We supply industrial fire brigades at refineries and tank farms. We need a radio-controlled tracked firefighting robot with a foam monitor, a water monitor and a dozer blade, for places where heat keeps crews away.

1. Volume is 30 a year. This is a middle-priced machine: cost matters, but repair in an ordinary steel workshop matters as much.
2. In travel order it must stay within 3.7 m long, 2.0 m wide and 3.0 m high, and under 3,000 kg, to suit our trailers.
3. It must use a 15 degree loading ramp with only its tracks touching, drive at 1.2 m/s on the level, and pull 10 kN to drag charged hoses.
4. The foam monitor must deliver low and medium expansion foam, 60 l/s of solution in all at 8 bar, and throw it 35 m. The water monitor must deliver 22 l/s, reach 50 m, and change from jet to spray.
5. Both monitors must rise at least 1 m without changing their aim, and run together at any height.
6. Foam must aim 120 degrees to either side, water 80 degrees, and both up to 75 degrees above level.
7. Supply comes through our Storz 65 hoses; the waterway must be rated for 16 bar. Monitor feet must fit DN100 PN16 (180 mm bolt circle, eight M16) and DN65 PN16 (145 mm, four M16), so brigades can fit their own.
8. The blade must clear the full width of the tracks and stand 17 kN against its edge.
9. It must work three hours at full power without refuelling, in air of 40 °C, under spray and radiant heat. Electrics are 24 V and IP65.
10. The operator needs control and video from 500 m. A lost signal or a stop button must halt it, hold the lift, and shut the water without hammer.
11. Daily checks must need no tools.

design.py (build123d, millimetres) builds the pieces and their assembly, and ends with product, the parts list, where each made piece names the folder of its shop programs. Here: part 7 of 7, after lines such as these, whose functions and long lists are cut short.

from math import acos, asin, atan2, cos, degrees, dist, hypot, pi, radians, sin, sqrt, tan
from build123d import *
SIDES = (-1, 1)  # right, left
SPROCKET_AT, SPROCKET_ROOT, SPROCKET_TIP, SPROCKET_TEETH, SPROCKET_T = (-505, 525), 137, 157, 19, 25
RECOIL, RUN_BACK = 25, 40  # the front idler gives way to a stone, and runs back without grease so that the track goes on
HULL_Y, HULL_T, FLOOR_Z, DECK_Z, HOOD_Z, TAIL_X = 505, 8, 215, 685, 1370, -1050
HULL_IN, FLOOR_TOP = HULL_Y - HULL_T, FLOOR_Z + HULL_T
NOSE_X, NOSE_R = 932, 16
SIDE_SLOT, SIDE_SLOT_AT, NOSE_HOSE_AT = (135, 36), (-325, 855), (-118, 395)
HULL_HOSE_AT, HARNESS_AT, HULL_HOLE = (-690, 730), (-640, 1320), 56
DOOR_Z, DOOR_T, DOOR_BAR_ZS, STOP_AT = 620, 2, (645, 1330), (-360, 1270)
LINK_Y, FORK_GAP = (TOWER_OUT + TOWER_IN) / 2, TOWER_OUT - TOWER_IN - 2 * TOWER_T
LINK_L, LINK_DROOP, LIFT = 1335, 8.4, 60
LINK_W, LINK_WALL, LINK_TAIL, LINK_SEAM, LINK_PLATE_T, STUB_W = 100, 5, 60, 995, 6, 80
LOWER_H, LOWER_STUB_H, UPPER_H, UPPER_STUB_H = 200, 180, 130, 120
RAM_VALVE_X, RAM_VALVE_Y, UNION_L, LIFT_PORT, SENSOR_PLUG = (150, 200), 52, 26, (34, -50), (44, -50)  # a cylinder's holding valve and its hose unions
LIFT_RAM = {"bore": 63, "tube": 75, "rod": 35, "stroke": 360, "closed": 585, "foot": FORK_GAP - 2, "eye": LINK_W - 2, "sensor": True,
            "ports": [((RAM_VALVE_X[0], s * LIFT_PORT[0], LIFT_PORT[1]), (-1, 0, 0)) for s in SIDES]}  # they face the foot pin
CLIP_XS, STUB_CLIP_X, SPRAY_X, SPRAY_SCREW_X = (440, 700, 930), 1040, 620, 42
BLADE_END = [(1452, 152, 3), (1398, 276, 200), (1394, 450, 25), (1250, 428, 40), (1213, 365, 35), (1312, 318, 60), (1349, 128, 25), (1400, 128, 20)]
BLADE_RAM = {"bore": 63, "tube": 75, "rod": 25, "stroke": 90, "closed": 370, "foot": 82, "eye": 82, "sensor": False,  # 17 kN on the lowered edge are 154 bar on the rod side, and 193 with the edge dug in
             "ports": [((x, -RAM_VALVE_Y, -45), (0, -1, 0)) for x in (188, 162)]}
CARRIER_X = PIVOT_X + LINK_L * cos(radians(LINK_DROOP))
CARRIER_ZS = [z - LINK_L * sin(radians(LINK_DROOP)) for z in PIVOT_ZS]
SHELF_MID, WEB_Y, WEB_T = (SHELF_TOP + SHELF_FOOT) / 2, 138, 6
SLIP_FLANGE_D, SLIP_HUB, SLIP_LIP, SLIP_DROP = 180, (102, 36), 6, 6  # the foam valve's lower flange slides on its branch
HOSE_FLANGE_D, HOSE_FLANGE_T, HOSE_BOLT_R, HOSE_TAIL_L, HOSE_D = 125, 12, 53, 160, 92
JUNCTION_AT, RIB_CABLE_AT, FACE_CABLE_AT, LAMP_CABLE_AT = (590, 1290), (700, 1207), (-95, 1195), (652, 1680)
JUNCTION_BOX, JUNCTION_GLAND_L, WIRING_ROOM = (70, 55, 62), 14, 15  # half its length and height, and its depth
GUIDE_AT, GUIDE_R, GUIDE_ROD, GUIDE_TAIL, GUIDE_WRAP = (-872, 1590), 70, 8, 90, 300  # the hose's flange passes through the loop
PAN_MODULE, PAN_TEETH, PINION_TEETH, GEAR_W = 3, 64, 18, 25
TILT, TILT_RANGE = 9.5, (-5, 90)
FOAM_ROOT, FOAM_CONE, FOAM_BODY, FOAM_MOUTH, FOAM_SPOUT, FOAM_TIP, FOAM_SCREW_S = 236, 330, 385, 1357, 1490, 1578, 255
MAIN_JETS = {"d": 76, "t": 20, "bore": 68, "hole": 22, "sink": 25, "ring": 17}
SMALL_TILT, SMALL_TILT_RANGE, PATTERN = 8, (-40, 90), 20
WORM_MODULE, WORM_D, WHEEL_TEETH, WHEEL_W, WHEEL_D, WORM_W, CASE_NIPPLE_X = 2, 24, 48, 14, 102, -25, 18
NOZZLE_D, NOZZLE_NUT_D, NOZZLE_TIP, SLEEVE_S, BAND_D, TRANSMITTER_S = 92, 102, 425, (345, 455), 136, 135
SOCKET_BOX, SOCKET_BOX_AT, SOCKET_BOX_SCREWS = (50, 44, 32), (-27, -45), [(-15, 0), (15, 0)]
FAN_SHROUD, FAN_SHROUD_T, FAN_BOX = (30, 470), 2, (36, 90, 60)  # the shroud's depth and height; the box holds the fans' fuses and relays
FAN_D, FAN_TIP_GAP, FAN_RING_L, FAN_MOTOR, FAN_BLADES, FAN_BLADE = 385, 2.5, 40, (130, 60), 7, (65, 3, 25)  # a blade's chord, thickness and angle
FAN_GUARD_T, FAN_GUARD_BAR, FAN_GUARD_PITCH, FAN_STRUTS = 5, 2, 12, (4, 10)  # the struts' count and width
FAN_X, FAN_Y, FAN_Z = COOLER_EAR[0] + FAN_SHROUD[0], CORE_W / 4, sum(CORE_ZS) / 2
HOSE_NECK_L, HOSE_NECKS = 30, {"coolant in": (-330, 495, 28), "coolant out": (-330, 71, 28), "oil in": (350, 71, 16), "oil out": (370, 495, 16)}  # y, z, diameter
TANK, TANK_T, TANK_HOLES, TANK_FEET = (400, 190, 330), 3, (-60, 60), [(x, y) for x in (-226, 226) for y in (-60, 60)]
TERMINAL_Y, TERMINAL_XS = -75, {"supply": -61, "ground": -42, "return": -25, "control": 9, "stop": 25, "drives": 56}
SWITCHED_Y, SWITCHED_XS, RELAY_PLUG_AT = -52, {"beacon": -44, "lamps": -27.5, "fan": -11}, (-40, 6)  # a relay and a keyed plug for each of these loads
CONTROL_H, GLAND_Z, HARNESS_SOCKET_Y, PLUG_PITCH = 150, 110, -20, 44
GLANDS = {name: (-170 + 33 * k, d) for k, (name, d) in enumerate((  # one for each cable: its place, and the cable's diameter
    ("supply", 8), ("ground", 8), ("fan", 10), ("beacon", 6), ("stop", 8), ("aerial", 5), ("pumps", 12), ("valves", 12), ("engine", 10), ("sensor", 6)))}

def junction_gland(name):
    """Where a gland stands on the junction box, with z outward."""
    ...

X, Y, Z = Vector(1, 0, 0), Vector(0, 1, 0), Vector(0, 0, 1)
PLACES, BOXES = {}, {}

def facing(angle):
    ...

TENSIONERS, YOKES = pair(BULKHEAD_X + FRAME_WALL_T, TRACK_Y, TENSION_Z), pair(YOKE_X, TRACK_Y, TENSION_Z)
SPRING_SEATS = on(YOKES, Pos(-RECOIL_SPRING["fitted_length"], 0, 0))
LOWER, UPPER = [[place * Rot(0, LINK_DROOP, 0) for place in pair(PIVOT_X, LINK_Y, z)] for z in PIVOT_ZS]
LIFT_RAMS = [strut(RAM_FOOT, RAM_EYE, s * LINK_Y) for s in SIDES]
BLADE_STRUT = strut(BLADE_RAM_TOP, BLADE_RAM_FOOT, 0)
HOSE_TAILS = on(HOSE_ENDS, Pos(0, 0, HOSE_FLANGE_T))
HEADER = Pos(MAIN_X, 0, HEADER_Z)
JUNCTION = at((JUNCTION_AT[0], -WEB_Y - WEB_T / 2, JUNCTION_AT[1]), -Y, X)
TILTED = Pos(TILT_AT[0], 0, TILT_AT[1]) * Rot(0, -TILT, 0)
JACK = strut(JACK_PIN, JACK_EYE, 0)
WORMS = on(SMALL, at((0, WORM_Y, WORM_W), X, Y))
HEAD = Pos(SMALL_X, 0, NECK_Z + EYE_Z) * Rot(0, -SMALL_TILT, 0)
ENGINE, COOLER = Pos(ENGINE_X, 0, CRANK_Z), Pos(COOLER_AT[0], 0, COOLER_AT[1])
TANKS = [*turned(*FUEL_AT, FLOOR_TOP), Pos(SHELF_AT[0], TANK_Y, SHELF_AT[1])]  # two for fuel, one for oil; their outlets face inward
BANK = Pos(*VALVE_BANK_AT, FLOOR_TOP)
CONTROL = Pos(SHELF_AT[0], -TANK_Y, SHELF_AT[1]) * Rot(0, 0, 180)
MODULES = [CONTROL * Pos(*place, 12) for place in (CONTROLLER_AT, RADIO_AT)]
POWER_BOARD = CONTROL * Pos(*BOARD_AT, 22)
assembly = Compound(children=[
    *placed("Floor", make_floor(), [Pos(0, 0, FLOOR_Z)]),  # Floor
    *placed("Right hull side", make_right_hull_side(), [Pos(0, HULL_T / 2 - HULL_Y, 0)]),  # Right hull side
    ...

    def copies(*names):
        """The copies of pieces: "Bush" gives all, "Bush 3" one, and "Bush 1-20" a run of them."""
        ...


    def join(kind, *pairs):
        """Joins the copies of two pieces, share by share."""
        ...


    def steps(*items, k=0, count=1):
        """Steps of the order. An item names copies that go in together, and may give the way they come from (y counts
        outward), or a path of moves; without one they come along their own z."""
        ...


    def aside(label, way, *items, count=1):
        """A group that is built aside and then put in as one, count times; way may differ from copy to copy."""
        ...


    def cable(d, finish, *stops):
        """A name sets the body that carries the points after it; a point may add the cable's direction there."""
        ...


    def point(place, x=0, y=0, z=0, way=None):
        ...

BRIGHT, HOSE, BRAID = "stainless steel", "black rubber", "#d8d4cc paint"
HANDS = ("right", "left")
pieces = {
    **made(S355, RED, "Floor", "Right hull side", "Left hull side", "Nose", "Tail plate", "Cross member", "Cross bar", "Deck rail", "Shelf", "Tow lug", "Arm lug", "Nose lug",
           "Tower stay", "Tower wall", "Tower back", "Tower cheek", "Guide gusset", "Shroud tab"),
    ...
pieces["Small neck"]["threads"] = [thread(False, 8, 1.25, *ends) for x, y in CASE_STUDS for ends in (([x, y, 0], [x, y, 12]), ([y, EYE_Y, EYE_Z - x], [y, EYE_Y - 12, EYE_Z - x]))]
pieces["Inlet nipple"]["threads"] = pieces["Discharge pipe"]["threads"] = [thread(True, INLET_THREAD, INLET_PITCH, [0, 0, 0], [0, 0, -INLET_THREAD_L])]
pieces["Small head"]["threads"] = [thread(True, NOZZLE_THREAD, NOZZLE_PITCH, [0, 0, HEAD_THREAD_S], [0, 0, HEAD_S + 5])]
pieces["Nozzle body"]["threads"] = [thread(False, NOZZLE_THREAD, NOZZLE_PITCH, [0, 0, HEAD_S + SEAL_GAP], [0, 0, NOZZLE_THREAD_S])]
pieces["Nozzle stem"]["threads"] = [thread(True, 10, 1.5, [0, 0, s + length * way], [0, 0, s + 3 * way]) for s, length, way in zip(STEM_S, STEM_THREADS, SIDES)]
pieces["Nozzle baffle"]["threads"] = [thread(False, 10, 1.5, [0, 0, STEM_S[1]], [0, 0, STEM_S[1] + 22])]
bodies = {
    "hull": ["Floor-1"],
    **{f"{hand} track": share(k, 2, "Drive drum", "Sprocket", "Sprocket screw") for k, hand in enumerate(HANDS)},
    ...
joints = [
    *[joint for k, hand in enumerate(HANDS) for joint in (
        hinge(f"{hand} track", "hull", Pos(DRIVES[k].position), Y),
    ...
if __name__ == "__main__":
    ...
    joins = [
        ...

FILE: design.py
        # TIG welds on the waterway and the stainless and aluminium sheet
        *join("weld", "Inlet nipple + Inlet stay", "Manifold end + Manifold", "Manifold top + Manifold", "Inlet nipple + Manifold", "Riser + Manifold top", "Cooling nipple + Riser", "Hose flange 1-2 + Riser",
              "Header + Carrier rib", "Header end + Header", "Down pipe + Header", "Foam branch + Header", "Water branch + Header", "Drain socket + Header", "Relief socket + Header", "Mount lip + Monitor mount",
              "Discharge elbow + Discharge pipe", "Valve flange 1 + Water branch", "Valve flange 2 + Feed elbow 3", "Feed elbow 3 + Adapter plate", "Feed elbow 1-2 + Down pipe", "Feed elbow 1-2 + Feed tee", "Feed tee + Pipe collar", "Feed plug + Feed tee",
              "Hose flange 3-4 + Feed tee", "Lamp hood back + Lamp hood", "Pan spigot + Base flange", "Pan stop + Base flange", "Gear guard + Pedestal", "Guard front + Gear guard", "Jack bracket + Pedestal",
              "Monitor tee 1 + Pedestal", "Neck flange + Monitor tee 1", "Pipe flange 1-4 + Return bend", "Motor cover top + Motor cover", "Motor cover foot + Motor cover",
              "Tilt journal + Monitor tee 2", "Outlet + Monitor tee 2", "Jack lug + Outlet", "Branch bend + Outlet", "Pipe flange 5 + Branch bend", "Lance pipe + Barrel flange",
              "Fork tee + Lance pipe", "Fork elbow + Fork tee", "Foam jet + Fork elbow", "Swirl vane + Foam jet", "Barrel stay + Stay collar", "Barrel stay mirrored + Stay collar",
              "Lance jet + Lance pipe", "Lance tube + Lance jet", "Barrel bead + Barrel", "Foam screen + Barrel", "Foam mesh + Foam screen", "Foam tube + Foam tube root", "Foam tube mouth + Foam tube", "Foam vane + Foam tube",
              "Main jet plate + Outlet", "Lance jet plate + Lance jet", "Small journal + Small head"),
        *join("press", "Bush 1-20 + Roller", "Bush 21-24 + Front hub", "Bush 25-28 + Rear hub", "Lip seal + Bush", "Arm bush + Arm boss", "Link bush + Link boss",
              "Tilt bearing inner + Tilt journal", "Worm bearing inner + Worm", "Swivel bearing inner 5 + Small journal",
              "Swivel bearing outer 1 + Gear case 1", "Swivel bearing outer 3 + Gear case 2", "Swivel bearing outer 4 + Small neck", "Worm bearing outer + Gear case", "Worm motor shaft + Worm"),
        *join("snap", "Pan circlip + Pan spigot", "Tilt circlip + Tilt journal", "Small circlip 1 + Small column", "Small circlip 2 + Small journal"),
        *join("clamp", "Barrel trim + Barrel", "Main fuses + Battery 2", "Stay collar + Foam jet"),
        *join("glue", "Lamp glass + Lamp"),
        # bearing rings that slide into place are set with a releasable retaining compound
        *join("glue", "Pan bearing outer 1 + Pedestal", "Swivel bearing inner 1-2 + Small column", "Swivel bearing inner 3-4 + Small journal", "Swivel bearing outer 2 + Small neck", "Swivel bearing outer 5 + Small neck"),
    ]

    def outboard(travel):
        return lambda k: Y * SIDES[k] * travel

    def each(*names):
        """Copies that go in one by one."""
        return [" ".join(copy.rsplit("-", 1)) for copy in copies(*names)]

    def tank(label, n, path, inlet, *nuts):
        """A tank is welded, cleaned through its hand hole and shut, and then put in."""
        return aside(label, path, f"Tank trough {n}", (f"Tank end {2 * n - 1}-{2 * n}", "x"), *nuts, (f"Tank side {n}", Z), *[f"Tank {part} {n}" for part in ("nipple", "socket", "frame", "gasket")],
                     *aside(f"{label} lid", Z * 320, f"Tank lid {n}", inlet, f"Tank filter {n}"), *steps("Tank lid screw", k=n - 1, count=len(TANKS)))

    AHEAD, NOZZLE_WAY = facing(TILT), facing(SMALL_TILT)
    ACROSS, LINK_WAY = facing(90 + TILT), facing(-LINK_DROOP)
    order = [
        # The hull with its towers and track frames is welded and painted
        *steps("Floor", ("Right hull side", Y), ("Left hull side", Y), ("Cross member", Y), ("Tail plate", -X), ("Nose", X)),
        *aside("shelf", Z * 800, "Shelf", "Shelf nut", count=2),
        *steps(("Deck rail", Z), "Cross bar 8-9", "Cross bar 1-7",
               "Filler neck", ("Tow lug 1", X), ("Tow lug 2-3", -X), ("Arm lug", X), ("Nose lug", X), ("Frame wall", Y), ("Drive stay", Z), ("Yoke rail 1-4", Y), ("Frame bulkhead", Y)),
        *aside("frame cheek", outboard(100), "Frame cheek", ("Yoke rail 5-8", -Y), count=2),
        *steps(("Frame lid", Y), ("Drive gusset", Y), ("Tower stay", Y), ("Tower wall", Y), ("Tower back", Y), ("Tower cheek", Y), "Cap ring 1-4", ("Guide gusset", Y), ("Hose guide", Y), ("Shroud tab", Y)),
        *aside("manifold", outboard(200), "Manifold", "Inlet nipple", ("Inlet stay", [-X * 70]), ("Manifold end", -Z), "Manifold top", "Riser", "Cooling nipple", "Hose flange 1-2", count=2),
        # The carrier is welded with its pipework, and tested
        {"group": "carrier", "steps": [
            *steps("Carrier face", ("Carrier rib", -X), ("Carrier beam", -X), ("Header", Y), "Header end", "Drain socket", "Relief socket", "Down pipe", "Foam branch"),
            *aside("water branch", X * 120, "Water branch", ("Valve flange 1", X)),
            *steps("Monitor mount", ("Mount lip", Y), ("Feed elbow 1-2", Z), ("Carrier wall", -X), ("Feed tee", Y), "Feed plug", "Hose flange 3-4", ("Pipe collar", Y),
                   ("Right carrier cheek", Y), ("Left carrier cheek", Y), ("Edge bar", -X), "Cap ring 5-8",
                   "Platform top", ("Platform web", Y), ("Platform bottom", -Z), ("Platform end", X), "Collar screw",
                   ("Flame detector", [(-42, 0, 0), (0, 0, -250)]), ("Front plate", X), "Front plate screw", "Detector screw", "Feed cover", "Feed cover screw"),
            # each valve comes in clear of both flanges; then the slip flange, or the adapter with its elbow, is drawn up to it
            *steps(("Slip seal", [Z * 30, -X * 250]), ("Slip flange", [Z * 30, -X * 250])),
            *[{"group": name, "steps": steps("Valve body & Valve ball", "Flange seal 6-9", k=k, count=2)} for k, name in enumerate(("foam valve", "water valve"))],
            {"put": ["@foam valve"], "path": [-Z * SLIP_DROP / 2, -X * 250], "aside": {"Slip flange-1": -Z * SLIP_DROP}},
            {"put": ["@water valve"], "path": [X * 3, Z * 220]},
            *aside("adapter", [(42, 0, 0), (0, 0, 220)], "Adapter plate", ("Feed elbow 3", -Z), ("Valve flange 2", -X)),
            *steps(*[(screw, [(50, 0, 0), (0, 0, -250)]) for screw in ("Valve screw 9", "Valve screw 11")], *each("Valve screw 1-8", "Valve screw 10", "Valve screw 12-16"),
                   "Adapter bolt", *each("Adapter nut"), "Valve cover", "Valve cover screw", ("Belly cover", -Z), "Belly screw", ("Belly nut", [(0, 0, 30), (0, 250, 0), (450, 0, 0)]),
                   "Drain cock", "Relief valve", ("Pressure transmitter 2", [-Y * 20, Z * 100, X * 200]), "Junction box", ("Junction screw", [(0, 150, 0), (0, 0, 600)])),
            {"put": copies("Hose grommet 2", "Cable grommet", "Discharge grommet"), "in_place": "opened"}, *steps(("Lamp grommet", X)),
            *aside("discharge", Y * 450, "Discharge pipe", "Discharge elbow"),
            *aside("lamp hood", X * 150, "Lamp hood", ("Lamp hood back", -X), count=2), *steps("Lamp hood screw", "Lamp", "Lamp bolt", "Lamp glass")]},
        # Undercarriage
        *[step for k, hand in enumerate(HANDS) for step in (  # the spring is caged in a press, and the whole unit slides in from the front
            {"group": f"{hand} front idler", "steps": steps("Front hub", "Idler disc 1-2", "Bush 21-24", "Lip seal 21-24", "Thrust collar 21-24", "Collar seal 21-24", "Oil plug 11-12", k=k, count=2)},
            {"group": f"{hand} idler unit", "steps": [
                *steps("Yoke plate", ("Yoke cheek", X), ("Recoil spring", -X), ("Tensioner body & Tensioner rod", -X), "Tensioner nut", k=k, count=2),
                {"put": [f"@{hand} front idler"], "from": X, "travel": 250}, *steps("Front axle", "Axle set screw", k=k, count=2)]},
            {"put": [f"@{hand} idler unit"], "from": X, "travel": 800})],
        *steps(("Tensioner screw", [(-30, 0, 0), (0, 0, -170)])),
        *aside("rear idler", -X * 400, "Rear hub", "Idler disc 3-6", "Bush 25-28", "Lip seal 25-28", "Thrust collar 25-28", "Collar seal 25-28", "Oil plug 13-14", count=2),
        *steps("Rear axle"),
        *aside("roller", -Z * 150, "Roller", "Bush 1-20", "Lip seal 1-20", "Thrust collar 1-20", "Collar seal 1-20", "Roller shaft", "Oil plug 1-10", count=10),
        *steps("Axle washer", "Roller bolt 1-12", "Drive motor & Drive drum", *each("Drive bolt"), "Sprocket", "Sprocket screw"),
        {"put": copies("Track"), "in_place": "wound"},  # levered on with the idlers run back, then tensioned
        *steps(("Right track cover", Y), ("Left track cover", Y), "Roller bolt 13-22", "Oval plate", "Oval plate screw"),
        # Power pack, tanks and controls
        {"put": copies("Hull grommet", "Hose grommet 1"), "in_place": "opened"},
        *steps("Engine mount", "Mount nut"),
        *[step for n, hand, inlet in zip((1, 2), HANDS, ("Tank filler 1", "Tank spout"))
          for step in tank(f"{hand} fuel tank", n, [(-17, 0, 0), (0, 0, 111), (-160, 0, 0), (0, 0, 600)], inlet, f"Tank nut {4 * n - 3}-{4 * n}")],
        *tank("oil tank", 3, [(0, 0, 14), (-180, 0, 0), (0, 0, 800)], "Tank filler 2"),
        *steps("Fuel tank screw", "Tank screw", *each("Tank drain 1-2"), ("Tank drain 3", [(0, 0, -90), (0, -250, 0), (0, 0, 900)]),
               ("Valve bank", [(0, 0, 130), (170, 0, 0), (0, 0, 500)]), "Valve bank screw"),
        *aside("control box", [(0, 0, 10), (-180, 0, 0), (0, 0, 800)], "Control box", "Controller", "Radio receiver", "Module screw", "Standoff", "Power board", "Board screw", "Control box lid"),
        *steps("Control box screw", "Engine & Air filter & Silencer", "Engine bolt", ("Pump stack", [(420, 0, 0), (0, 0, 500)]), ("Pump bolt", [(45, 0, 0), (0, 0, 200), (110, 0, 0), (0, 0, 800)]), ("Cooler", -X), "Cooler screw"),
        *aside("rear box", -X * 300, "Rear box", "Rear box front", ("Rear box end", Y), "Battery tray", "Rear box rail", "Isolator", ("Panel nut 2", [(80, 0, 0), (0, 0, 250)])),
        {"put": copies("Battery grommet", "Breather"), "in_place": "opened"},
        *steps(("Rear box bolt", [(-80, 0, 0), (0, 0, 400)]), *each("Battery"), "Battery strap", "Strap screw", "Main fuses", "Rear box gasket", "Rear box lid", "Rear lid screw"),
        *aside("rear door", -X * 200, "Rear door", "Stop button", "Panel nut 1"),
        *steps("Door screw", "Deck", "Deck screw", "Grille", "Grille screw", ("Hood", X + Z), "Hood screw", "Hatch", "Thumb screw"),
        # Lift
        *aside("lower links", LINK_WAY * 500, "Lower link 1", "Link lug 1-2", ("Link cross tube", Z), "Link lug 3", ("Lower link 2", Y), ("Link lug 4", Y), "Lower link plate", "Lower stub",
               "Link boss 1-4", "Link bush 1-8", "Harness clip", "Clip screw"),
        *aside("upper link", LINK_WAY * 500, "Upper link", "Upper link plate", "Upper stub", "Link boss 5-8", "Link bush 9-16", "Spray valve & Spray head", "Spray head screw", count=2),
        *steps("Link pin 1-4", ("Lift barrel & Lift rod", [(150, 0, -110), (0, 400, 0)])),
        *aside("tower ram pin", outboard(200), "Tower ram pin", "Keeper 1-2", count=2), *aside("link ram pin", outboard(200), "Link ram pin", "Keeper 3-4", count=2),
        {"put": ["@carrier"], "from": X, "travel": 600},
        *steps("Link pin 5-8", "Pin set screw", "Pin cap", "Cap screw", "Grease nipple 1-8", "Beacon foot", "Aerial foot", "Beacon screw", "Beacon", "Aerial"),
        # Blade
        *aside("blade", X * 300, "Blade beam", ("Blade arm", -X), "Arm boss", ("Blade lug", -X), ("Blade rib", -Z), ("Mouldboard", X), ("Cutting edge", "back"), ("Blade end", Y), "Arm bush"),
        *aside("arm pin", outboard(150), "Arm pin", "Keeper 5-6", "Grease nipple 9-10", count=2),
        *steps(("Blade barrel & Blade rod", [(90, 0, 0), (0, 0, 230), (450, 0, 0)])), *aside("blade ram pin", -Y * 120, "Blade ram pin", "Keeper 7-8", count=2),
        # Inlets and hoses
        *steps(*each("Keeper screw"), "Hose seal 1-4", ("Hose tail 1-2", [(0, 0, 30), (0, 200, 0)]), "Hose tail 3-4", *[(bolt, [(-35, 0, 0), (0, -120, 0), (0, 0, 400)]) for bolt in ("Hose bolt 14", "Hose bolt 20")],
               *each("Hose bolt 1-13", "Hose bolt 15-19", "Hose bolt 21-24"), "Drain valve", ("Right shroud", Y), ("Left shroud", Y), "Shroud washer", "Shroud screw", "Inlet coupling & Inlet cap"),
        # Water monitor
        *steps("Hose seal 5", "Small column", "Small base bolt"),
        *aside("pan case", Z * 150, "Gear case 1", "Swivel bearing inner 1 & Swivel bearing outer 1"),
        *steps(("Key 1", [(4, 0, 0), (0, 0, 100)]), "Worm wheel 1", "Small circlip 1", "Swivel bearing inner 2 & Swivel bearing outer 2", "Swivel seal 1"),
        *aside("neck", Z * 150, "Small neck", "Case stud", ("Swivel bearing inner 4 & Swivel bearing outer 4", "back")), *steps(*each("Case nut 1-2"), *[(nut, [(0, 0, -14), (0, 200, 0)]) for nut in each("Stop nut")]),
        {"group": "nozzle", "steps": steps("Nozzle body", "Sleeve seal", "Pattern sleeve", ("Nozzle spider", "back"), "Nozzle stem", "Stem nut", "Nozzle baffle", ("Nozzle seal", "back"))},
        *aside("head", -Y * 200, "Small head", ("Small journal", "back"), ("Swivel bearing inner 5 & Swivel bearing outer 5", [(0, 160, 0)]), ("Swivel seal 2-3", "back"), "Pressure transmitter 1"),
        *steps(("Small circlip 2", "back"), ("Key 2", "x"), ("Worm wheel 2", "back")),
        *aside("tilt case", Y * 70, "Gear case 2", "Swivel bearing inner 3 & Swivel bearing outer 3"), *steps("Case nut 3-6"),
        *[{"put": [f"Worm-{k + 1}"], "from": way, "travel": 150, "lead": pi * WORM_MODULE, "at": WORMS[k].position} for k, way in enumerate((X, Z))],
        *steps("Worm bearing inner & Worm bearing outer", ("Worm motor 1 & Worm motor shaft 1", [(-20, 0, 0), (0, 200, 0), (0, 0, 600)]), ("Worm motor 2 & Worm motor shaft 2", [(0, 0, -20), (0, 150, 0), (0, 0, 500)]),
               "Worm cover", *each("Case end screw"), "Socket box", "Socket box screw", "Grease nipple 11-12"),
        {"put": ["@nozzle"], "from": NOZZLE_WAY, "travel": 100},
        *steps("Pattern actuator & Pattern rod", "Pattern screw", ("Sensor box", -Y), "Sensor box screw"),
        # Foam monitor
        *aside("pan spigot", Z * 100, "Base flange", "Pan spigot", "Pan stop", ("Pan seal 1", -Z)),
        *steps("Base bolt", ("Pan key", "x"), "Pan gear", "Gear spacer", "Pan bearing inner 1 & Pan bearing outer 1", "Bearing spacer", "Race sleeve",
               "Pan bearing inner 2 & Pan bearing outer 2", "Pan bearing inner 3 & Pan bearing outer 3", "Pan circlip", "Pan seal 2"),
        *aside("pedestal", Z * 400, "Pedestal", ("Gear guard", -Z), ("Guard front", X), ("Jack bracket", -X), ("Monitor tee 1", Z), ("Neck flange", "back"),
               "Pan motor & Pan motor shaft", "Pan motor screw", ("Pan pinion", -Z), "Pinion set screw"),
        *steps("Race screw"), *aside("motor cover", Z * 300, "Motor cover", "Motor cover top", "Motor cover foot"), *steps("Motor cover screw"),
        *aside("tilt actuator", -X * 200, "Jack body & Jack rod", "Jack foot sleeve", "Jack eye sleeve"), *steps("Jack foot bolt", "Jack nut 1"),
        {"group": "tilting pipe", "steps": steps("Monitor tee 2", "Tilt journal", "Outlet", "Main jet plate", ("Jack lug", -ACROSS), ("Branch bend", ACROSS), ("Pipe flange 5", AHEAD), "Pressure gauge",
                                                 ("Bearing retainer", Y), *[f"Tilt bearing inner {n} & Tilt bearing outer {n}" for n in range(1, 5)], "Tilt circlip", "Tilt seal",
                                                 ("Swivel housing", Y), *each("Retainer screw"))},
        *aside("right bend", -Y * 60, "Return bend 1", ("Pipe flange 1-2", "back"), ("Flange seal 1-2", "back")), *steps(*each("Flange screw 1-8")),
        {"put": ["@tilting pipe"], "from": Z, "travel": 300}, *steps(*each("Flange screw 9-16")),
        *aside("left bend", Y * 60, "Return bend 2", ("Pipe flange 3-4", "back"), ("Flange seal 3-4", "back")), *steps(*each("Flange screw 17-32"), "Jack eye bolt", "Jack nut 2"),
        *aside("foam tube", AHEAD * 200, "Foam tube", ("Foam vane 1", AHEAD), ("Foam vane 2", AHEAD), ("Foam tube root", "back"), "Foam tube mouth"), *steps("Foam tube screw", ("Flange seal 5", AHEAD)),
        {"group": "barrel shell", "steps": [*steps("Barrel", "Barrel bead"), *aside("screen", AHEAD * 140, "Foam screen", ("Foam mesh", "back")), *steps("Barrel trim")]},
        *aside("barrel", AHEAD * 200, "Barrel flange", "Lance pipe", "Lance jet", "Lance jet plate", ("Fork tee", ACROSS), "Fork elbow",
               *aside("foam jet", AHEAD * 130, "Foam jet", ("Swirl vane", [-AHEAD * 50]), ("Stay collar", [-AHEAD * 70]), count=2), "Barrel stay", "Barrel stay mirrored", "Lance tube",
               {"put": ["@barrel shell"], "from": AHEAD, "travel": 500}, "Stay screw", "Stay collar screw"),
        *steps(*[(bolt, [AHEAD * 51, Y * 150]) for bolt in each("Barrel bolt")], *each("Barrel nut")),
    ]

    # Water, or foam solution mixed at the fire engine, comes at 8 bar through the couplings, risers and hoses to the header and its two valves.
    #   foam monitor: 50 l/s through the four meeting jets in its tube and 20 l/s through the barrel's three, with 2.7 kN of reaction
    #   water monitor: 26 l/s and 1 kN, with 1.6 bar lost in its waterway
    #   The waterway is PN16; the relief valve on the header opens at 9 bar and holds the jets to 10 bar, or 3.4 and 1.25 kN. It blows off through a DN65 pipe, overboard on the left.
    #   Load moment limit: from the header's pressure, the lift's height, the monitors' angles and the slope, the controller keeps the jets' moment under two thirds of what would tip the robot.
    #   It first stops the tracks, within 0.3 s, and the lift; then it shuts the water valve, then the foam valve. A valve opens only if its jet will stay within the limit.
    #   On level ground both monitors may run at 10 bar with the arm down; with it right up the foam monitor runs alone, at 8 bar and on 3 degrees of slope at most.
    #   Travel interlock: with the lift above 10 degrees the pump coils and the brake valve stay dead until the end switches show both ball valves shut; the robot then creeps at 0.3 m/s,
    #   and stops at 15 degrees of slope. With the lift below 10 degrees it runs at 0.5 m/s while a valve is open, and at full speed with both shut. A lost signal counts as arm up and valve open.
    #   Keep-outs, from the monitors' encoders: an axis stops at the edge of these zones, in which the monitors clear each other and the foam tube stays 100 mm off the feed hoses.
    #     foam pan within 120 degrees of ahead: any water pan, water nozzle up to 25 degrees above level, and any foam tilt, but no lower than -2 degrees over the carrier's cheeks, from 75 to 105 degrees of pan
    #     foam pan within 40 degrees and foam tube 15 degrees or more above level: the water monitor's whole range
    #     foam pan beyond 120 degrees, over the hoses: barred, with a hard stop at 122; the water pan's hard stop stands at about 98
    #     in every zone, unless its end switch shows the water valve shut: water nozzle at most 10 degrees above the foam tube, so that the jet's axis passes the foam monitor by 80 mm or more
    #   The header's cock lets off the pressure and drains the carrier; the manifolds then drain by themselves.
    # Oil: each piston pump gives 54 l/min at up to 250 bar to one track, for 1.5 m/s; the gear pump gives 20 l/min at up to 200 bar to the lift and the blade.
    #   The charge pump's 20 bar release the track brakes while the brake valve is energised.
    # Cooling air: the two fans draw 1.3 m3/s in by the grille and the hood's front, over pumps and engine, and blow it out through the cooler and the rear door.
    # Supply rails
    #   24 V battery: two 12 V 75 Ah batteries in series, with the isolator in the minus lead; the alternator gives 28 V, 80 A
    #   fuses on the plus post: 250 A for starter and alternator (35 mm2 cable), 60 A for the power board (10 mm2), 60 A for the cooler's fan box (10 mm2)
    #   24 V control, 5 A fuse on the power board: controller, radio link, flame detectors, camera, encoders, pressure transmitters
    #   24 V auxiliary, 15 A fuse: three relays on the power board, whose coils the controller's relay outputs switch; all are off at rest
    #   24 V drives, behind the stop relay, 30 A: the controller's H-bridges and coil outputs, and the engine's fuel solenoid and starter relay
    # The stop loop runs from the power board through the receiver's stop contact and the stop button to the relay's coil. When it opens, the pumps and oil valves centre, the track brakes set,
    # the monitors stand, the engine stops, and both ball valves shut from their own capacitors, in 6 s so that there is no water hammer.
    # Loads, their drivers and cables
    #   pump coils 4 x 1 A, valve coils 4 x 1 A, brake valve 1 A: coil outputs, by the pump lead and the valve lead
    #   cooler fans 2 x 21 A, soft starting: a 30 A fuse and a 40 A relay each in the fan box, by its own leads from the plus post and the engine's earth
    #   the coils of these two relays, 0.15 A: fan relay, by the fan lead, while the engine runs and either it is warm or a pump is under load
    #   beacon 0.25 A: beacon relay, while the drives are live, by the beacon lead
    #   work lamps 2.3 A: lamp relay, by radio, by the arm harness and the junction box
    #   lift position sensor: controller input, by its lead beside the right cylinder's hoses
    #   foam pan motor 6 A, tilt actuator 10 A: H-bridges 1 and 2, by the arm harness and the junction box; the pan motor's brake: a coil output
    #   water pan and tilt motors 3.5 A each, pattern actuator 1 A: H-bridges 3 to 5, the same way
    #   the three motors' absolute encoders: CAN, so these axes need no homing; the actuators home on their end switches
    #   ball valves 2 x 1.5 A: H-bridges 6 and 7; engine: its own lead; the valves' end switches, flame detectors and pressure transmitters: controller inputs, by the arm harness; camera: by the same to the radio link
    def gland(name):
        """From inside the control box out through a cable's gland."""
        return [point(CONTROL, GLANDS[name][0], y, GLAND_Z, -Y) for y in (-90, -120)]

    def plug(k, x=0, y=0, way=Z):
        """On the controller's plug for power (-1), hull (0) or arm (1)."""
        return point(MODULES[0], k * PLUG_PITCH + x, y, 59, way)

    def radio(k, x=0, way=Z):
        """On the radio's plug for the stop contact (-1), supply and CAN (0), or aerial and video (1)."""
        return point(MODULES[1], k * PLUG_PITCH + x, 0, 46, way)

    def harness_socket(y, z):
        return point(CONTROL, TANK[0] / 2 - 2, HARNESS_SOCKET_Y + y, GLAND_Z + z, X)

    def junction(name):
        """From the terminals in the junction box out through a cable's gland."""
        return [point(JUNCTION * junction_gland(name), z=z, way=Z) for z in (-WIRING_ROOM, JUNCTION_GLAND_L)]

    def union(barrel, port, way):
        """Into a union or plug on a cylinder."""
        return point(barrel, *(Vector(port) + Vector(way) * UNION_L), -Vector(way))

    def to_lift_ram(k, port, way):
        """Out of the hull, under the tower's wall, and in a free bow inside the fork to the foot pin, round which it bends as the cylinder swings."""
        s, barrel, (x, z), across = SIDES[k], LIFT_RAMS[k][0], HULL_HOSE_AT, port[1]
        lane = s * across / LIFT_PORT[0]
        x, z = x - 8 * lane, z - 8 * abs(lane)
        return [(x, s * HULL_IN, z, 0, s, 0), (x, s * (LINK_Y - 76) + across, z - 4, 0, s, 0), (-652, s * LINK_Y + across, 784, 0.3, 0, 1),
                f"{HANDS[k]} lift barrel", point(barrel, -66, across, -44, X + Z / 2.5), point(barrel, -6, across, -48, X - Z / 6), union(barrel, port, way)]

    def tank_head(k, side, way, z=0):
        """At the right (-1) or left (1) nipple of a tank's filter head."""
        return point(PLACES["Tank filter"][k], 0, 48 * side, 20 + z, way)

    def cooler_neck(name, way=-X):
        """Onto a hose neck of the cooler, or off it (way X)."""
        y, z, _ = HOSE_NECKS[name]
        return [point(COOLER, FAN_X + HOSE_NECK_L * (1 + s * way.X) / 2, y, z, way) for s in SIDES]

    def to_fan_box(y):
        """Up the shroud, clear of the engine's pulleys, and over the rims of the fans' guards, to which it is tied."""
        near, over = FAN_X + FAN_BOX[0] / 2, FAN_X + FAN_RING_L + 2 * FAN_GUARD_T
        return [point(COOLER, x, y, FAN_Z + z, Z) for x, z in ((near, -200), (over, -70), (over, 70), (near, FAN_SHROUD[1] / 2 - FAN_BOX[2]))]

    TERMINALS = {name: point(POWER_BOARD, x, y, 12, Z) for xs, y in ((TERMINAL_XS, TERMINAL_Y), (SWITCHED_XS, SWITCHED_Y)) for name, x in xs.items()}
    SOCKET_SIDE = PLACES["Socket box"][0] * Pos(0, 0, SOCKET_BOX[2] / 2)
    cables = [
        # Braided water hoses from the risers to the carrier, and the cooling lines
        *[cable(HOSE_D, BRIGHT, "hull", point(HOSE_TAILS[k], z=120, way=Z), point(HOSE_TAILS[k], z=175, way=Z), (GUIDE_AT[0], s * 820, GUIDE_AT[1], -0.15, 0, 1), (-868, s * 812, 1900, 0.15, 0, 1),
                (-660, s * 795, 2072, 1, 0, -0.1), f"{hand} upper link", (-330, s * 715, 1895), (-20, s * 675, 1775), "carrier", point(HOSE_TAILS[k + 2], z=190, way=-Z), point(HOSE_TAILS[k + 2], z=120, way=-Z))
          for k, (s, hand) in enumerate(zip(SIDES, HANDS))],
        *[cable(20, BRAID, "hull", point(PLACES["Cooling nipple"][k], z=14, way=Z), (-900, s * 805, 1105), (-945, s * 720, 1230), (-925, s * 690, 1600), (-830, s * 675, 1712), (-680, s * 690, 1745),
                f"{hand} upper link", point(UPPER[k], 330, 0, 115), point(UPPER[k], SPRAY_X - 34, 0, UPPER_H / 2 + 38, X)) for k, (s, hand) in enumerate(zip(SIDES, HANDS))],
        # Closed circuits to the travel drives
        *[cable(24, HOSE, "hull", (x + 30 * n, s * 78, 465, 0, s, 0), (x + 30 * n - 40, s * 210, 490 + 15 * n), (-400, s * 290, 525 + 30 * n), (SPROCKET_AT[0], s * 457, SPROCKET_AT[1] + 30 * n, 0, s, 0))
          for s, x in ((-1, -190), (1, -20)) for n in SIDES],
        # Case drains of the travel drives and the pumps
        *[cable(12, HOSE, "hull", (SPROCKET_AT[0] + 35, s * 467, SPROCKET_AT[1], 0, -s, 0), (-400, s * 330, 590), (-250, s * 170, 600), (-230, s * 50, 586, 0, 0, -1)) for s in SIDES],
        cable(16, HOSE, "hull", (-70, 0, 586, 0, 0, 1), (-110, 150, 760), (-190, 320, 1040), (-252, 440, 1025, 0, 1, 0), (-296, 486, 1020, -1, 0, 0), tank_head(2, 1, -Y)),
        # Charge pump: its suction, its line to the brake valve, and from there to both brakes
        cable(26, HOSE, "hull", point(PLACES["Tank nipple"][2], z=12, way=Z), (-310, 190, 685, 1, 0, -0.1), (-110, 175, 590), (-20, 60, 530, 0, -1, 0)),
        cable(10, HOSE, "hull", (-20, 40, 390, 0, 1, 0), (90, 120, 300), point(BANK, 114, -90, 40, Y), point(BANK, 114, -28, 40, Y)),
        *[cable(10, HOSE, "hull", point(BANK, 114, 28, 40 - 12 * s, Y), *across, (-100, s * 465, 365, -1, 0, 0), (-560, s * 460, 365, -1, 0, 0), (-670, s * 340, 440), (-600, s * 320, 520),
                (SPROCKET_AT[0] - 35, s * 467, SPROCKET_AT[1], 0, s, 0)) for s, across in zip(SIDES, ([(205, 415, 345, 0, 0, 1), (205, 330, 410, 0, -1, 0), (195, -330, 370, 0, -1, 0)], [(120, 460, 280, -1, 0, 0.3)]))],
        # Open circuit: oil tank, gear pump, valve bank, cooler and back
        cable(30, HOSE, "hull", tank_head(2, -1, -Y), (-270, 200, 960), (-150, -30, 800), (35, -30, 645, 1, 0.3, 0), (115, 0, 565, 0, 0, -1)),
        cable(20, HOSE, "hull", (115, 45, 510, 0, 1, 0), (100, 150, 450), (15, 190, 320), (15, 285, 280, 0, 1, 0)),
        cable(22, HOSE, "hull", (-15, 330, 290, -1, 0, 0), (-120, 340, 380), (-400, 400, 400), (-750, 380, 480), (-810, 355, 675), *cooler_neck("oil in")),
        cable(22, HOSE, "hull", *cooler_neck("oil out", X), (-600, 400, 1160), (-390, 400, 1140), point(PLACES["Tank filter"][2], z=38, way=-Z)),
        # Lift and blade cylinders, with slack for their swing
        *[cable(14, HOSE, "hull", (77, 330 + 20 * n, 373, 0, 0, 1), (170, 220, 560 + 9 * n), (215, 0, 560 + 9 * n, 0, -1, 0), (120, -330, 480 + 9 * n), (-120, -410, 440 + 9 * n, -1, 0, 0),
                (-590, -410, 420 + 9 * n, -1, 0, 0), (-710 + 9 * n, -410, 540, 0, 0, 1), (-695 + 9 * n, -415, 645), *to_lift_ram(0, *port)) for n, port in zip(SIDES, LIFT_RAM["ports"])],
        *[cable(14, HOSE, "hull", (53, 330 + 20 * n, 373, 0, 0, 1), (-30, 365 + 20 * n, 465 - 9 * n), (-170, 410, 460 - 9 * n, -1, 0, 0),
                (-590, 420, 460 - 9 * n, -1, 0, 0), (-710 - 9 * n, 415, 560, 0, 0, 1), (-695 - 9 * n, 415, 645), *to_lift_ram(1, *port)) for n, port in zip(SIDES, LIFT_RAM["ports"])],
        *[cable(12, BRAID, "hull", (140, 330 + 20 * n, 373, 0, 0, 1), (240, 200, 450 + 8 * n), (560, -100, 400 + 8 * n), (NOSE_X - 4, NOSE_HOSE_AT[0], NOSE_HOSE_AT[1] + 7 * n - 1, 1, 0, 0.35),
                "blade barrel", point(BLADE_STRUT[0], port[0][0], NOSE_HOSE_AT[0] - 4, -88, Z), union(BLADE_STRUT[0], *port)) for n, port in zip(SIDES, BLADE_RAM["ports"])],
        # Fuel (filler hose, balance line at the tanks' feet, vent line between their heads, feed and return), coolant and exhaust
        cable(45, HOSE, "hull", point(PLACES["Filler neck"][0], z=-20, way=-Z), (50, 335, 650, 1, 0, -0.5), (250, 330, 608, 1, 0, -0.1), point(PLACES["Tank spout"][0], -40, 0, 28, X)),
        cable(26, HOSE, "hull", point(PLACES["Tank nipple"][0], z=12, way=Z), point(PLACES["Tank nipple"][1], z=12, way=-Z)),
        cable(10, HOSE, "hull", tank_head(1, -1, -Y), tank_head(0, 1, -Y)),
        *[cable(10, HOSE, "hull", tank_head(0, -1, -Y, 5 * n), (600, -440, 610 + 6 * n), (300, -300, 610 + 6 * n), (-300, -215, 620 + 6 * n), (-610, -155, 610 + 6 * n, -1, 0.3, 0)) for n in SIDES],
        cable(36, HOSE, "hull", (-800, -100, 755, 0, -1, 0), (-785, -275, 920, 0.15, -0.15, 1), (-770, -295, 1040, 0, -0.15, 1), *cooler_neck("coolant in")),
        cable(36, HOSE, "hull", (-790, -125, 560, 0, -1, 0), (-780, -280, 645, -0.1, -0.65, 1), *cooler_neck("coolant out")),
        cable(45, BRIGHT, "hull", (-770, 245, 950, 0, 1, 0), (-920, 452, 995, -1, 0.12, 0.1), (-1075, 445, 1000, -1, 0, 0)),
        # Battery circuit
        cable(13, "red rubber", "hull", (-1105, -21, 540, 0, 1, 0), (-1105, 21, 540, 0, 1, 0)),
        cable(13, "red rubber", "hull", (-1092, 180, 562, 1, 0, 0), (TAIL_X + 12, 179, 562, 1, 0, 0), (-800, 200, 535), (-610, 160, 530, 1, 0, 0)),
        cable(13, HOSE, "hull", (-1105, -239, 540, 0, -1, 0), (-1140, -335, 500), (-1235, -350, 457, -1, 0, 0)),
        cable(13, HOSE, "hull", (-1235, -350, 443, 1, 0, 0), (-1175, -325, 510, 0, 0.4, 1), (-1195, -230, 578, 0, 1, 0), (-1200, 90, 583, 0, 1, 0), (-1125, 168, 583, 1, 0, 0), (TAIL_X + 12, 168, 583, 1, 0, 0),
              (-930, 120, 500), (-840, 90, 440, 1, 0, 0)),
        cable(10, "red rubber", "hull", (-685, 175, 640, 1, 0, 0), (-620, 185, 625), (-590, 170, 570, 0, -0.5, -1)),
        # Supply and return of the cooler's fans
        cable(8, "red rubber", "hull", (-1092, 115, 552, 0.25, 1, 0), (TAIL_X, 167, 553, 1, 0, 0), (TAIL_X + 12, 167, 553, 1, 0, 0), (-980, 100, 560), *to_fan_box(10)),
        cable(8, HOSE, "hull", (-840, 70, 440, -1, 0, 0), (-945, 20, 520), *to_fan_box(-10)),
        # Control box
        cable(8, "red rubber", "hull", TERMINALS["supply"], *gland("supply"), (-330, -215, 700), (-860, -250, 690), (-940, 60, 590), (TAIL_X + 12, 155, 562, -1, 0, 0), (-1092, 154, 562, -1, 0, 0)),
        cable(8, HOSE, "hull", TERMINALS["ground"], *gland("ground"), (-340, -195, 715), (-440, -125, 680, 0, 1, 0)),
        *[cable(6, colour, "hull", TERMINALS[name], point(CONTROL, 0, y, 100, X), plug(-1, 0, y + 32, -Z)) for name, colour, y in (("drives", "red rubber", -40), ("return", HOSE, -32), ("control", HOSE, -24))],
        cable(5, HOSE, "hull", point(POWER_BOARD, *RELAY_PLUG_AT, 12, Z), point(CONTROL, -70, 6, 110, X), point(CONTROL, 50, -8, 116), plug(0, 0, 9, -Z)),  # the coils of the three load relays
        cable(6, HOSE, "hull", radio(0), point(CONTROL, 100, 18, 105, -Y), plug(0, 10, 9, -Z)),
        cable(6, HOSE, "hull", TERMINALS["stop"], point(CONTROL, -60, -10, 85), point(CONTROL, 10, 58, 90, X), radio(-1, -10, -Z)),
        cable(8, HOSE, "hull", radio(-1, 10), point(CONTROL, 20, 20, 120), *gland("stop"), (-450, -260, 900), (-850, -420, 1290), (TAIL_X + 43, *STOP_AT, -1, 0, 0)),
        cable(10, HOSE, "hull", TERMINALS["fan"], *gland("fan"), (-360, -222, 805, -1, 0, 0), (-700, -215, 830), (-800, -120, 880), (-825, -45, 1080),
              point(COOLER, FAN_X + FAN_BOX[0], -25, FAN_Z + (FAN_SHROUD[1] - FAN_BOX[2]) / 2, -X)),
        cable(12, HOSE, "hull", plug(0, -13, 6), *gland("pumps"), (-330, -190, 735), (-215, -150, 630), (-190, -85, 602, 0, 1, 0)),
        cable(12, HOSE, "hull", plug(0, -7, -6), *gland("valves"), (-330, -170, 765), (-20, 120, 660), (65, 160, 400), (65, 225, 348, 0, 1, 0)),
        cable(10, HOSE, "hull", plug(0, 6, -4), *gland("engine"), (-560, -225, 720), (-650, -240, 650), (-670, -185, 630, 0, 1, 0)),
        cable(6, HOSE, "hull", plug(0, 16, -4), *gland("sensor"), (-590, -235, 755), (-675, -290, 715), (HULL_HOSE_AT[0], -400, 720),
              *to_lift_ram(0, (SENSOR_PLUG[0], 0, SENSOR_PLUG[1]), -X)),
        cable(6, HOSE, "hull", TERMINALS["beacon"], *gland("beacon"), (-350, -240, 850), (-520, -320, 1150), (HARNESS_AT[0] - 16, -500, HARNESS_AT[1] - 10, 0, -1, 0), (-700, -560, 1420), (-780, -585, 1690),
              (-780, -590, 1745, 0, 0, 1)),
        cable(5, HOSE, "hull", radio(1, -10), point(CONTROL, 70, 10, 135), *gland("aerial"), (-420, -235, 860), (-560, -240, 1100), (-700, 0, 1120), (-720, 380, 1060), (-730, 440, 800),
              (HULL_HOSE_AT[0], 500, HULL_HOSE_AT[1] + 14, 0, 1, 0), (-700, 570, 830), (-700, 588, 1300), (-770, 590, 1600), (-780, 590, 1745, 0, 0, 1)),
        # Motor, signal, lamp and video leads to the socket of the arm harness
        *[cable(10, HOSE, "hull", plug(1, 0, 7 * n), harness_socket(6 * n, -4)) for n in SIDES],
        cable(6, HOSE, "hull", TERMINALS["lamps"], point(CONTROL, -60, -20, 135, X), point(CONTROL, 130, -20, 138, X), harness_socket(-4, 9)),
        cable(5, HOSE, "hull", radio(1, 10), point(CONTROL, 155, 20, 115, -Y), harness_socket(6, 8)),
        # Arm harness, with slack at the tower and at the carrier
        cable(26, BRAID, "hull", point(CONTROL, TANK[0] / 2 + 30, HARNESS_SOCKET_Y, GLAND_Z, X), (-750, -365, 900, 0, 0, 1), (-660, -345, 1200), (HARNESS_AT[0] + 8, -500, HARNESS_AT[1], 0, -1, 0), (-550, -560, 1290), (-410, -560, 1265), (-375, -630, 1355),
              "lift", *[point(clip, 0, -26, 16, X) for clip in PLACES["Harness clip"][:-1]], point(LOWER[0], LINK_SEAM, -26, LOWER_H / 2 + 16, X), point(PLACES["Harness clip"][-1], 0, -26, 16, X),
              "carrier", (430, -570, 1200), (420, -480, 1070), (420, -350, 1110), (420, -245, 1225), *[point(JUNCTION * junction_gland("harness"), z=z, way=-Z) for z in (JUNCTION_GLAND_L, -WIRING_ROOM)]),
        # From the junction box
        *[cable(7, HOSE, "carrier", *junction(f"{hand} lamp"), (706, -200, 1246 - 18 * s), *way, (690, s * 560, 1590), (690, s * 615, 1645),
                (734, s * LAMP_CABLE_AT[0], LAMP_CABLE_AT[1], 1, 0, 0), (765, s * 660, 1672))
          for s, hand, way in zip(SIDES, HANDS, ([(700, -330, 1205), (700, -420, 1300)],
                                                 [*[(RIB_CABLE_AT[0], y, RIB_CABLE_AT[1] + 2.5, 0, 1, 0) for y in (-WEB_Y - 8, WEB_Y + 8)],
                                                  (716, 260, 1175, 0, 1, 0), (716, 500, 1175, 0, 1, 0), (680, 572, 1190), (620, 578, 1260, 0, 0, 1)]))],
        cable(8, HOSE, "carrier", *junction("foam valve"), (440, -120, 1320), (425, -30, 1325), (467, 0, 1325, 1, 0, 0)),
        *[cable(8, HOSE, "carrier", *junction(name), (470, -190, 1385), (440, -60, 1370), (470, -80, 1230), (680, -95, 1215), (734, -95, 1195 + 9 * n, 1, 0, 0), *tail)
          for n, name, tail in ((-1, "water valve", [(787, -100, 1155, 1, 0, -0.6)]), (1, "detector", [(1000, -95, 1190), (1126, -20, 1140, 1, 0.3, 0)]))],
        cable(5, HOSE, "carrier", *junction("transmitter"), (670, -192, 1200), *[(RIB_CABLE_AT[0], y, RIB_CABLE_AT[1] - 4, 0, 1, 0) for y in (-WEB_Y - 8, WEB_Y + 8)],
              point(PLACES["Pressure transmitter"][1], z=48, way=-Z)),
        # Foam monitor: a hanging loop gives the slack for its whole turn
        cable(20, HOSE, "carrier", *junction("foam monitor"), (510, -235, 1405), (390, -200, 1330), (370, -170, 1130), (330, -80, 1060), (310, -50, 1230), (340, -80, 1450),
              "foam pan", (385, -85, 1560), (345, -30, 1600, 0, 1, 0)),
        cable(10, HOSE, "foam pan", (345, 30, 1600, 0, 1, 0), (400, 95, 1565), (600, 110, 1560), (625, 85, 1700), (650, 45, 1755), (690, 10, 1765, 1, -0.5, 0)),
        # Water monitor: flexible PUR cables, for bends of 3.5 diameters. A bow on the valve cover gives the slack for its whole turn
        cable(14, HOSE, "carrier", *junction("water monitor"), (753, -99, 1274, -0.05, 0.7, -0.4), (739, -17, 1258, 0.15, 1, 0.1), (807, 44, 1284, 0.9, 0, 0.35), (871, -11, 1313, 0.2, -1.05, 0.2),
              "water pan", point(SOCKET_SIDE, -SOCKET_BOX[0] / 2, -6, 0, X)),
        # A hanging loop gives the slack for its whole tilt
        cable(14, BRAID, "water pan", point(SOCKET_SIDE, 0, -12, SOCKET_BOX[2] / 2, Z), (1000, -205, 1305, 0.5, -1, -0.35), (1085, -256, 1288, 1, 0, 0.1), (1164, -205, 1345, 0.3, 0.7, 1),
              "water tilt", point(HEAD, 128, -158, -150), point(HEAD, 120, -137, -55, Z)),
        cable(10, HOSE, "water pan", point(SOCKET_SIDE, -SOCKET_BOX[0] / 2, 15, 0, -X), (908, -105, 1355), (873, -82, 1355, -0.5, 1, 0)),
        cable(26, HOSE, "water pan", point(SOCKET_SIDE, 0, SOCKET_BOX[1] / 2, 0, Y), (943, -70, 1450), (888, 60, 1490), (888, 150, 1440), (926, 183, 1405, 1, 0, 0)),
        cable(6, HOSE, "water tilt", point(HEAD, 40, -137, 55, Z), point(HEAD, 110, -80, 110), point(HEAD, 180, -50, 85), point(HEAD, 229, -50, 84, X)),
        cable(6, HOSE, "water tilt", point(HEAD, 20, -120, 55, Z), point(HEAD, 50, -40, 100), point(HEAD, TRANSMITTER_S - 27, 0, 85, X)),
    ]

    product = {
        "name": "Tracked firefighting robot",
        "yearly": 30,
        "pieces": pieces,
        "bodies": bodies,
        "joins": joins,
        "joints": joints,
        "stops": [{"joint": f"{hand} yoke", "at": end, "between": [f"{piece}-{k + 1}" for piece in meeting]}
                  for k, hand in enumerate(HANDS) for end, meeting in ((-RECOIL, ("Yoke plate", "Tensioner body")), (0, ("Yoke plate", "Tensioner nut")))],
        "loops": [
            *[{"between": [f"{hand} upper link", "carrier"], "at": [CARRIER_X, s * LINK_Y, CARRIER_ZS[1]], "axis": Y} for s, hand in zip(SIDES, HANDS)],
            *[{"between": [f"{hand} lift rod", "lift"], "at": eye.position, "axis": Y} for (_, eye), hand in zip(LIFT_RAMS, HANDS)],
            {"between": ["blade rod", "blade"], "at": BLADE_STRUT[1].position, "axis": Y},
            {"between": ["jack rod", "foam tilt"], "at": JACK[1].position, "axis": Y},
        ],
        "couples": [
            *[{"follows": f"{hand} {end} idler", "drive": f"{hand} track", "between": [f"Idler disc-{disc_number}", f"Sprocket-{k + 1}"], "belt": f"Track-{k + 1}"}
              for k, hand in enumerate(HANDS) for end, disc_number in (("front", k + 1), ("rear", 2 * k + 3))],
            *[{"follows": f"roller {n + 1}", "drive": f"{HANDS[n // 5]} track", "between": [f"Roller-{n + 1}", f"Sprocket-{n // 5 + 1}"], "belt": f"Track-{n // 5 + 1}"} for n in range(10)],
            {"follows": "pan pinion", "drive": "foam pan", "ratio": PAN_TEETH / PINION_TEETH, "between": ["Pan pinion-1", "Pan gear-1"]},
            {"follows": "pan worm", "drive": "water pan", "ratio": WHEEL_TEETH, "between": ["Worm-1", "Worm wheel-1"]},
            {"follows": "tilt worm", "drive": "water tilt", "ratio": -WHEEL_TEETH, "between": ["Worm-2", "Worm wheel-2"]},
        ],
        "springs": [{"copy": f"Recoil spring-{k + 1}", "from": ["hull", point(SPRING_SEATS[k])], "to": [f"{hand} yoke", point(YOKES[k])]} for k, hand in enumerate(HANDS)],
        "rolls": {"along": X, "wheels": [[f"{hand} track", f"Sprocket-{k + 1}"] for k, hand in enumerate(HANDS)]},
        "drives": [
            # only the tracks and the foam pan have true brakes; valves hold the cylinders, and the worms and screws lock themselves
            *[{"joint": f"{hand} track", "by": [f"Drive motor-{k + 1}", f"Drive drum-{k + 1}"], "rated": 1000, "peak": 1900, "speed": 590, "brake": True} for k, hand in enumerate(HANDS)],
            {"joint": "blade", "by": ["Blade barrel-1", "Blade rod-1"], "rated": 5700, "peak": 7800, "speed": 14, "brake": True},
            {"joint": "lift", "by": ["Lift barrel-1", "Lift rod-1"], "rated": 22000, "peak": 32000, "speed": 8, "brake": True},
            {"joint": "foam pan", "by": ["Pan motor-1", "Pan motor shaft-1"], "rated": 270, "peak": 400, "speed": 10, "brake": True},
            {"joint": "foam tilt", "by": ["Jack body-1", "Jack rod-1"], "rated": 490, "peak": 950, "speed": 5.6, "brake": True},
            {"joint": "water pan", "by": ["Worm motor-1", "Worm motor shaft-1"], "rated": 55, "peak": 100, "speed": 24, "brake": True},
            {"joint": "water tilt", "by": ["Worm motor-2", "Worm motor shaft-2"], "rated": 55, "peak": 100, "speed": 10, "brake": True},
            {"joint": "spray pattern", "by": ["Pattern actuator-1", "Pattern rod-1"], "rated": 400, "peak": 500, "speed": 5, "brake": True},
            *[{"joint": name, "by": [f"Valve body-{k + 1}", f"Valve ball-{k + 1}"], "rated": 60, "peak": 80, "speed": 15} for k, name in enumerate(("foam valve", "water valve"))],
        ],
        "tools": [{"on": "Foam tube mouth-1", "at": point(TILTED, FOAM_TIP), "payload_kg": 5}, {"on": "Pattern sleeve-1", "at": point(HEAD, SLEEVE_S[1]), "payload_kg": 2},
                  {"on": "Cutting edge-1", "at": [BLADE_END[0][0], 0, BLADE_END[0][1]], "payload_kg": 500}],  # foam and water in the tubes; debris on the blade
        "digs": ["Cutting edge-1", "Mouldboard-1", "Blade end-1", "Blade end-2"],
        "cables": cables,
        "order": order,
        "show": [
            {"move": {"roll": 600, "blade": -14}, "seconds": 1.5},
            {"light": True, "move": {"blade": 8, "foam tilt": 15, "water pan": -50, "water tilt": 15, "spray pattern": -PATTERN}, "seconds": 1},
            {"move": {"water pan": 50, "water tilt": -25, "spray pattern": 0}, "seconds": 1},
            {"move": {"water valve": 90, "water pan": 0, "water tilt": 0}, "seconds": 0.5},
            {"move": {"lift": 50, "foam pan": 45, "foam tilt": 45}, "seconds": 1.5},
            {"move": {"foam pan": -45, "foam tilt": 20}, "seconds": 1},
            {"move": {"lift": 0, "blade": 0, "foam pan": 0, "foam tilt": 0}, "seconds": 1.5},
        ],
        "spec": {
            "grams": 2300000,
            "volts": 24, "ip": 65,
            "mates": [["Base flange-1", "PCD 180"], ["Small column-1", "PCD 145"]],
            "loads": [{"on": "Outlet-1", "newtons": 3400, "way": -AHEAD, "at": point(TILTED, FOAM_CONE)}, {"on": "Nozzle body-1", "newtons": 1250, "way": -NOZZLE_WAY, "at": point(HEAD, NOZZLE_TIP)},
                      {"on": "Cutting edge-1", "newtons": 17000, "way": -X}, {"in": "Header-1", "bar": 16}],
            "flows": [{"of": "water", "bar": 16, "in": point(HEADER, 0, -300), "out": point(TILTED, FOAM_CONE), "open": {"foam valve": 0}, "shut": {"foam valve": 90}, "bore": MAIN_JETS["hole"] - 2},
                      {"of": "water", "bar": 16, "in": point(HEADER, 0, -300), "out": point(HEAD, 380, 20), "open": {"water valve": 0}, "shut": {"water valve": 90}, "bore": 15}],
        },
    }
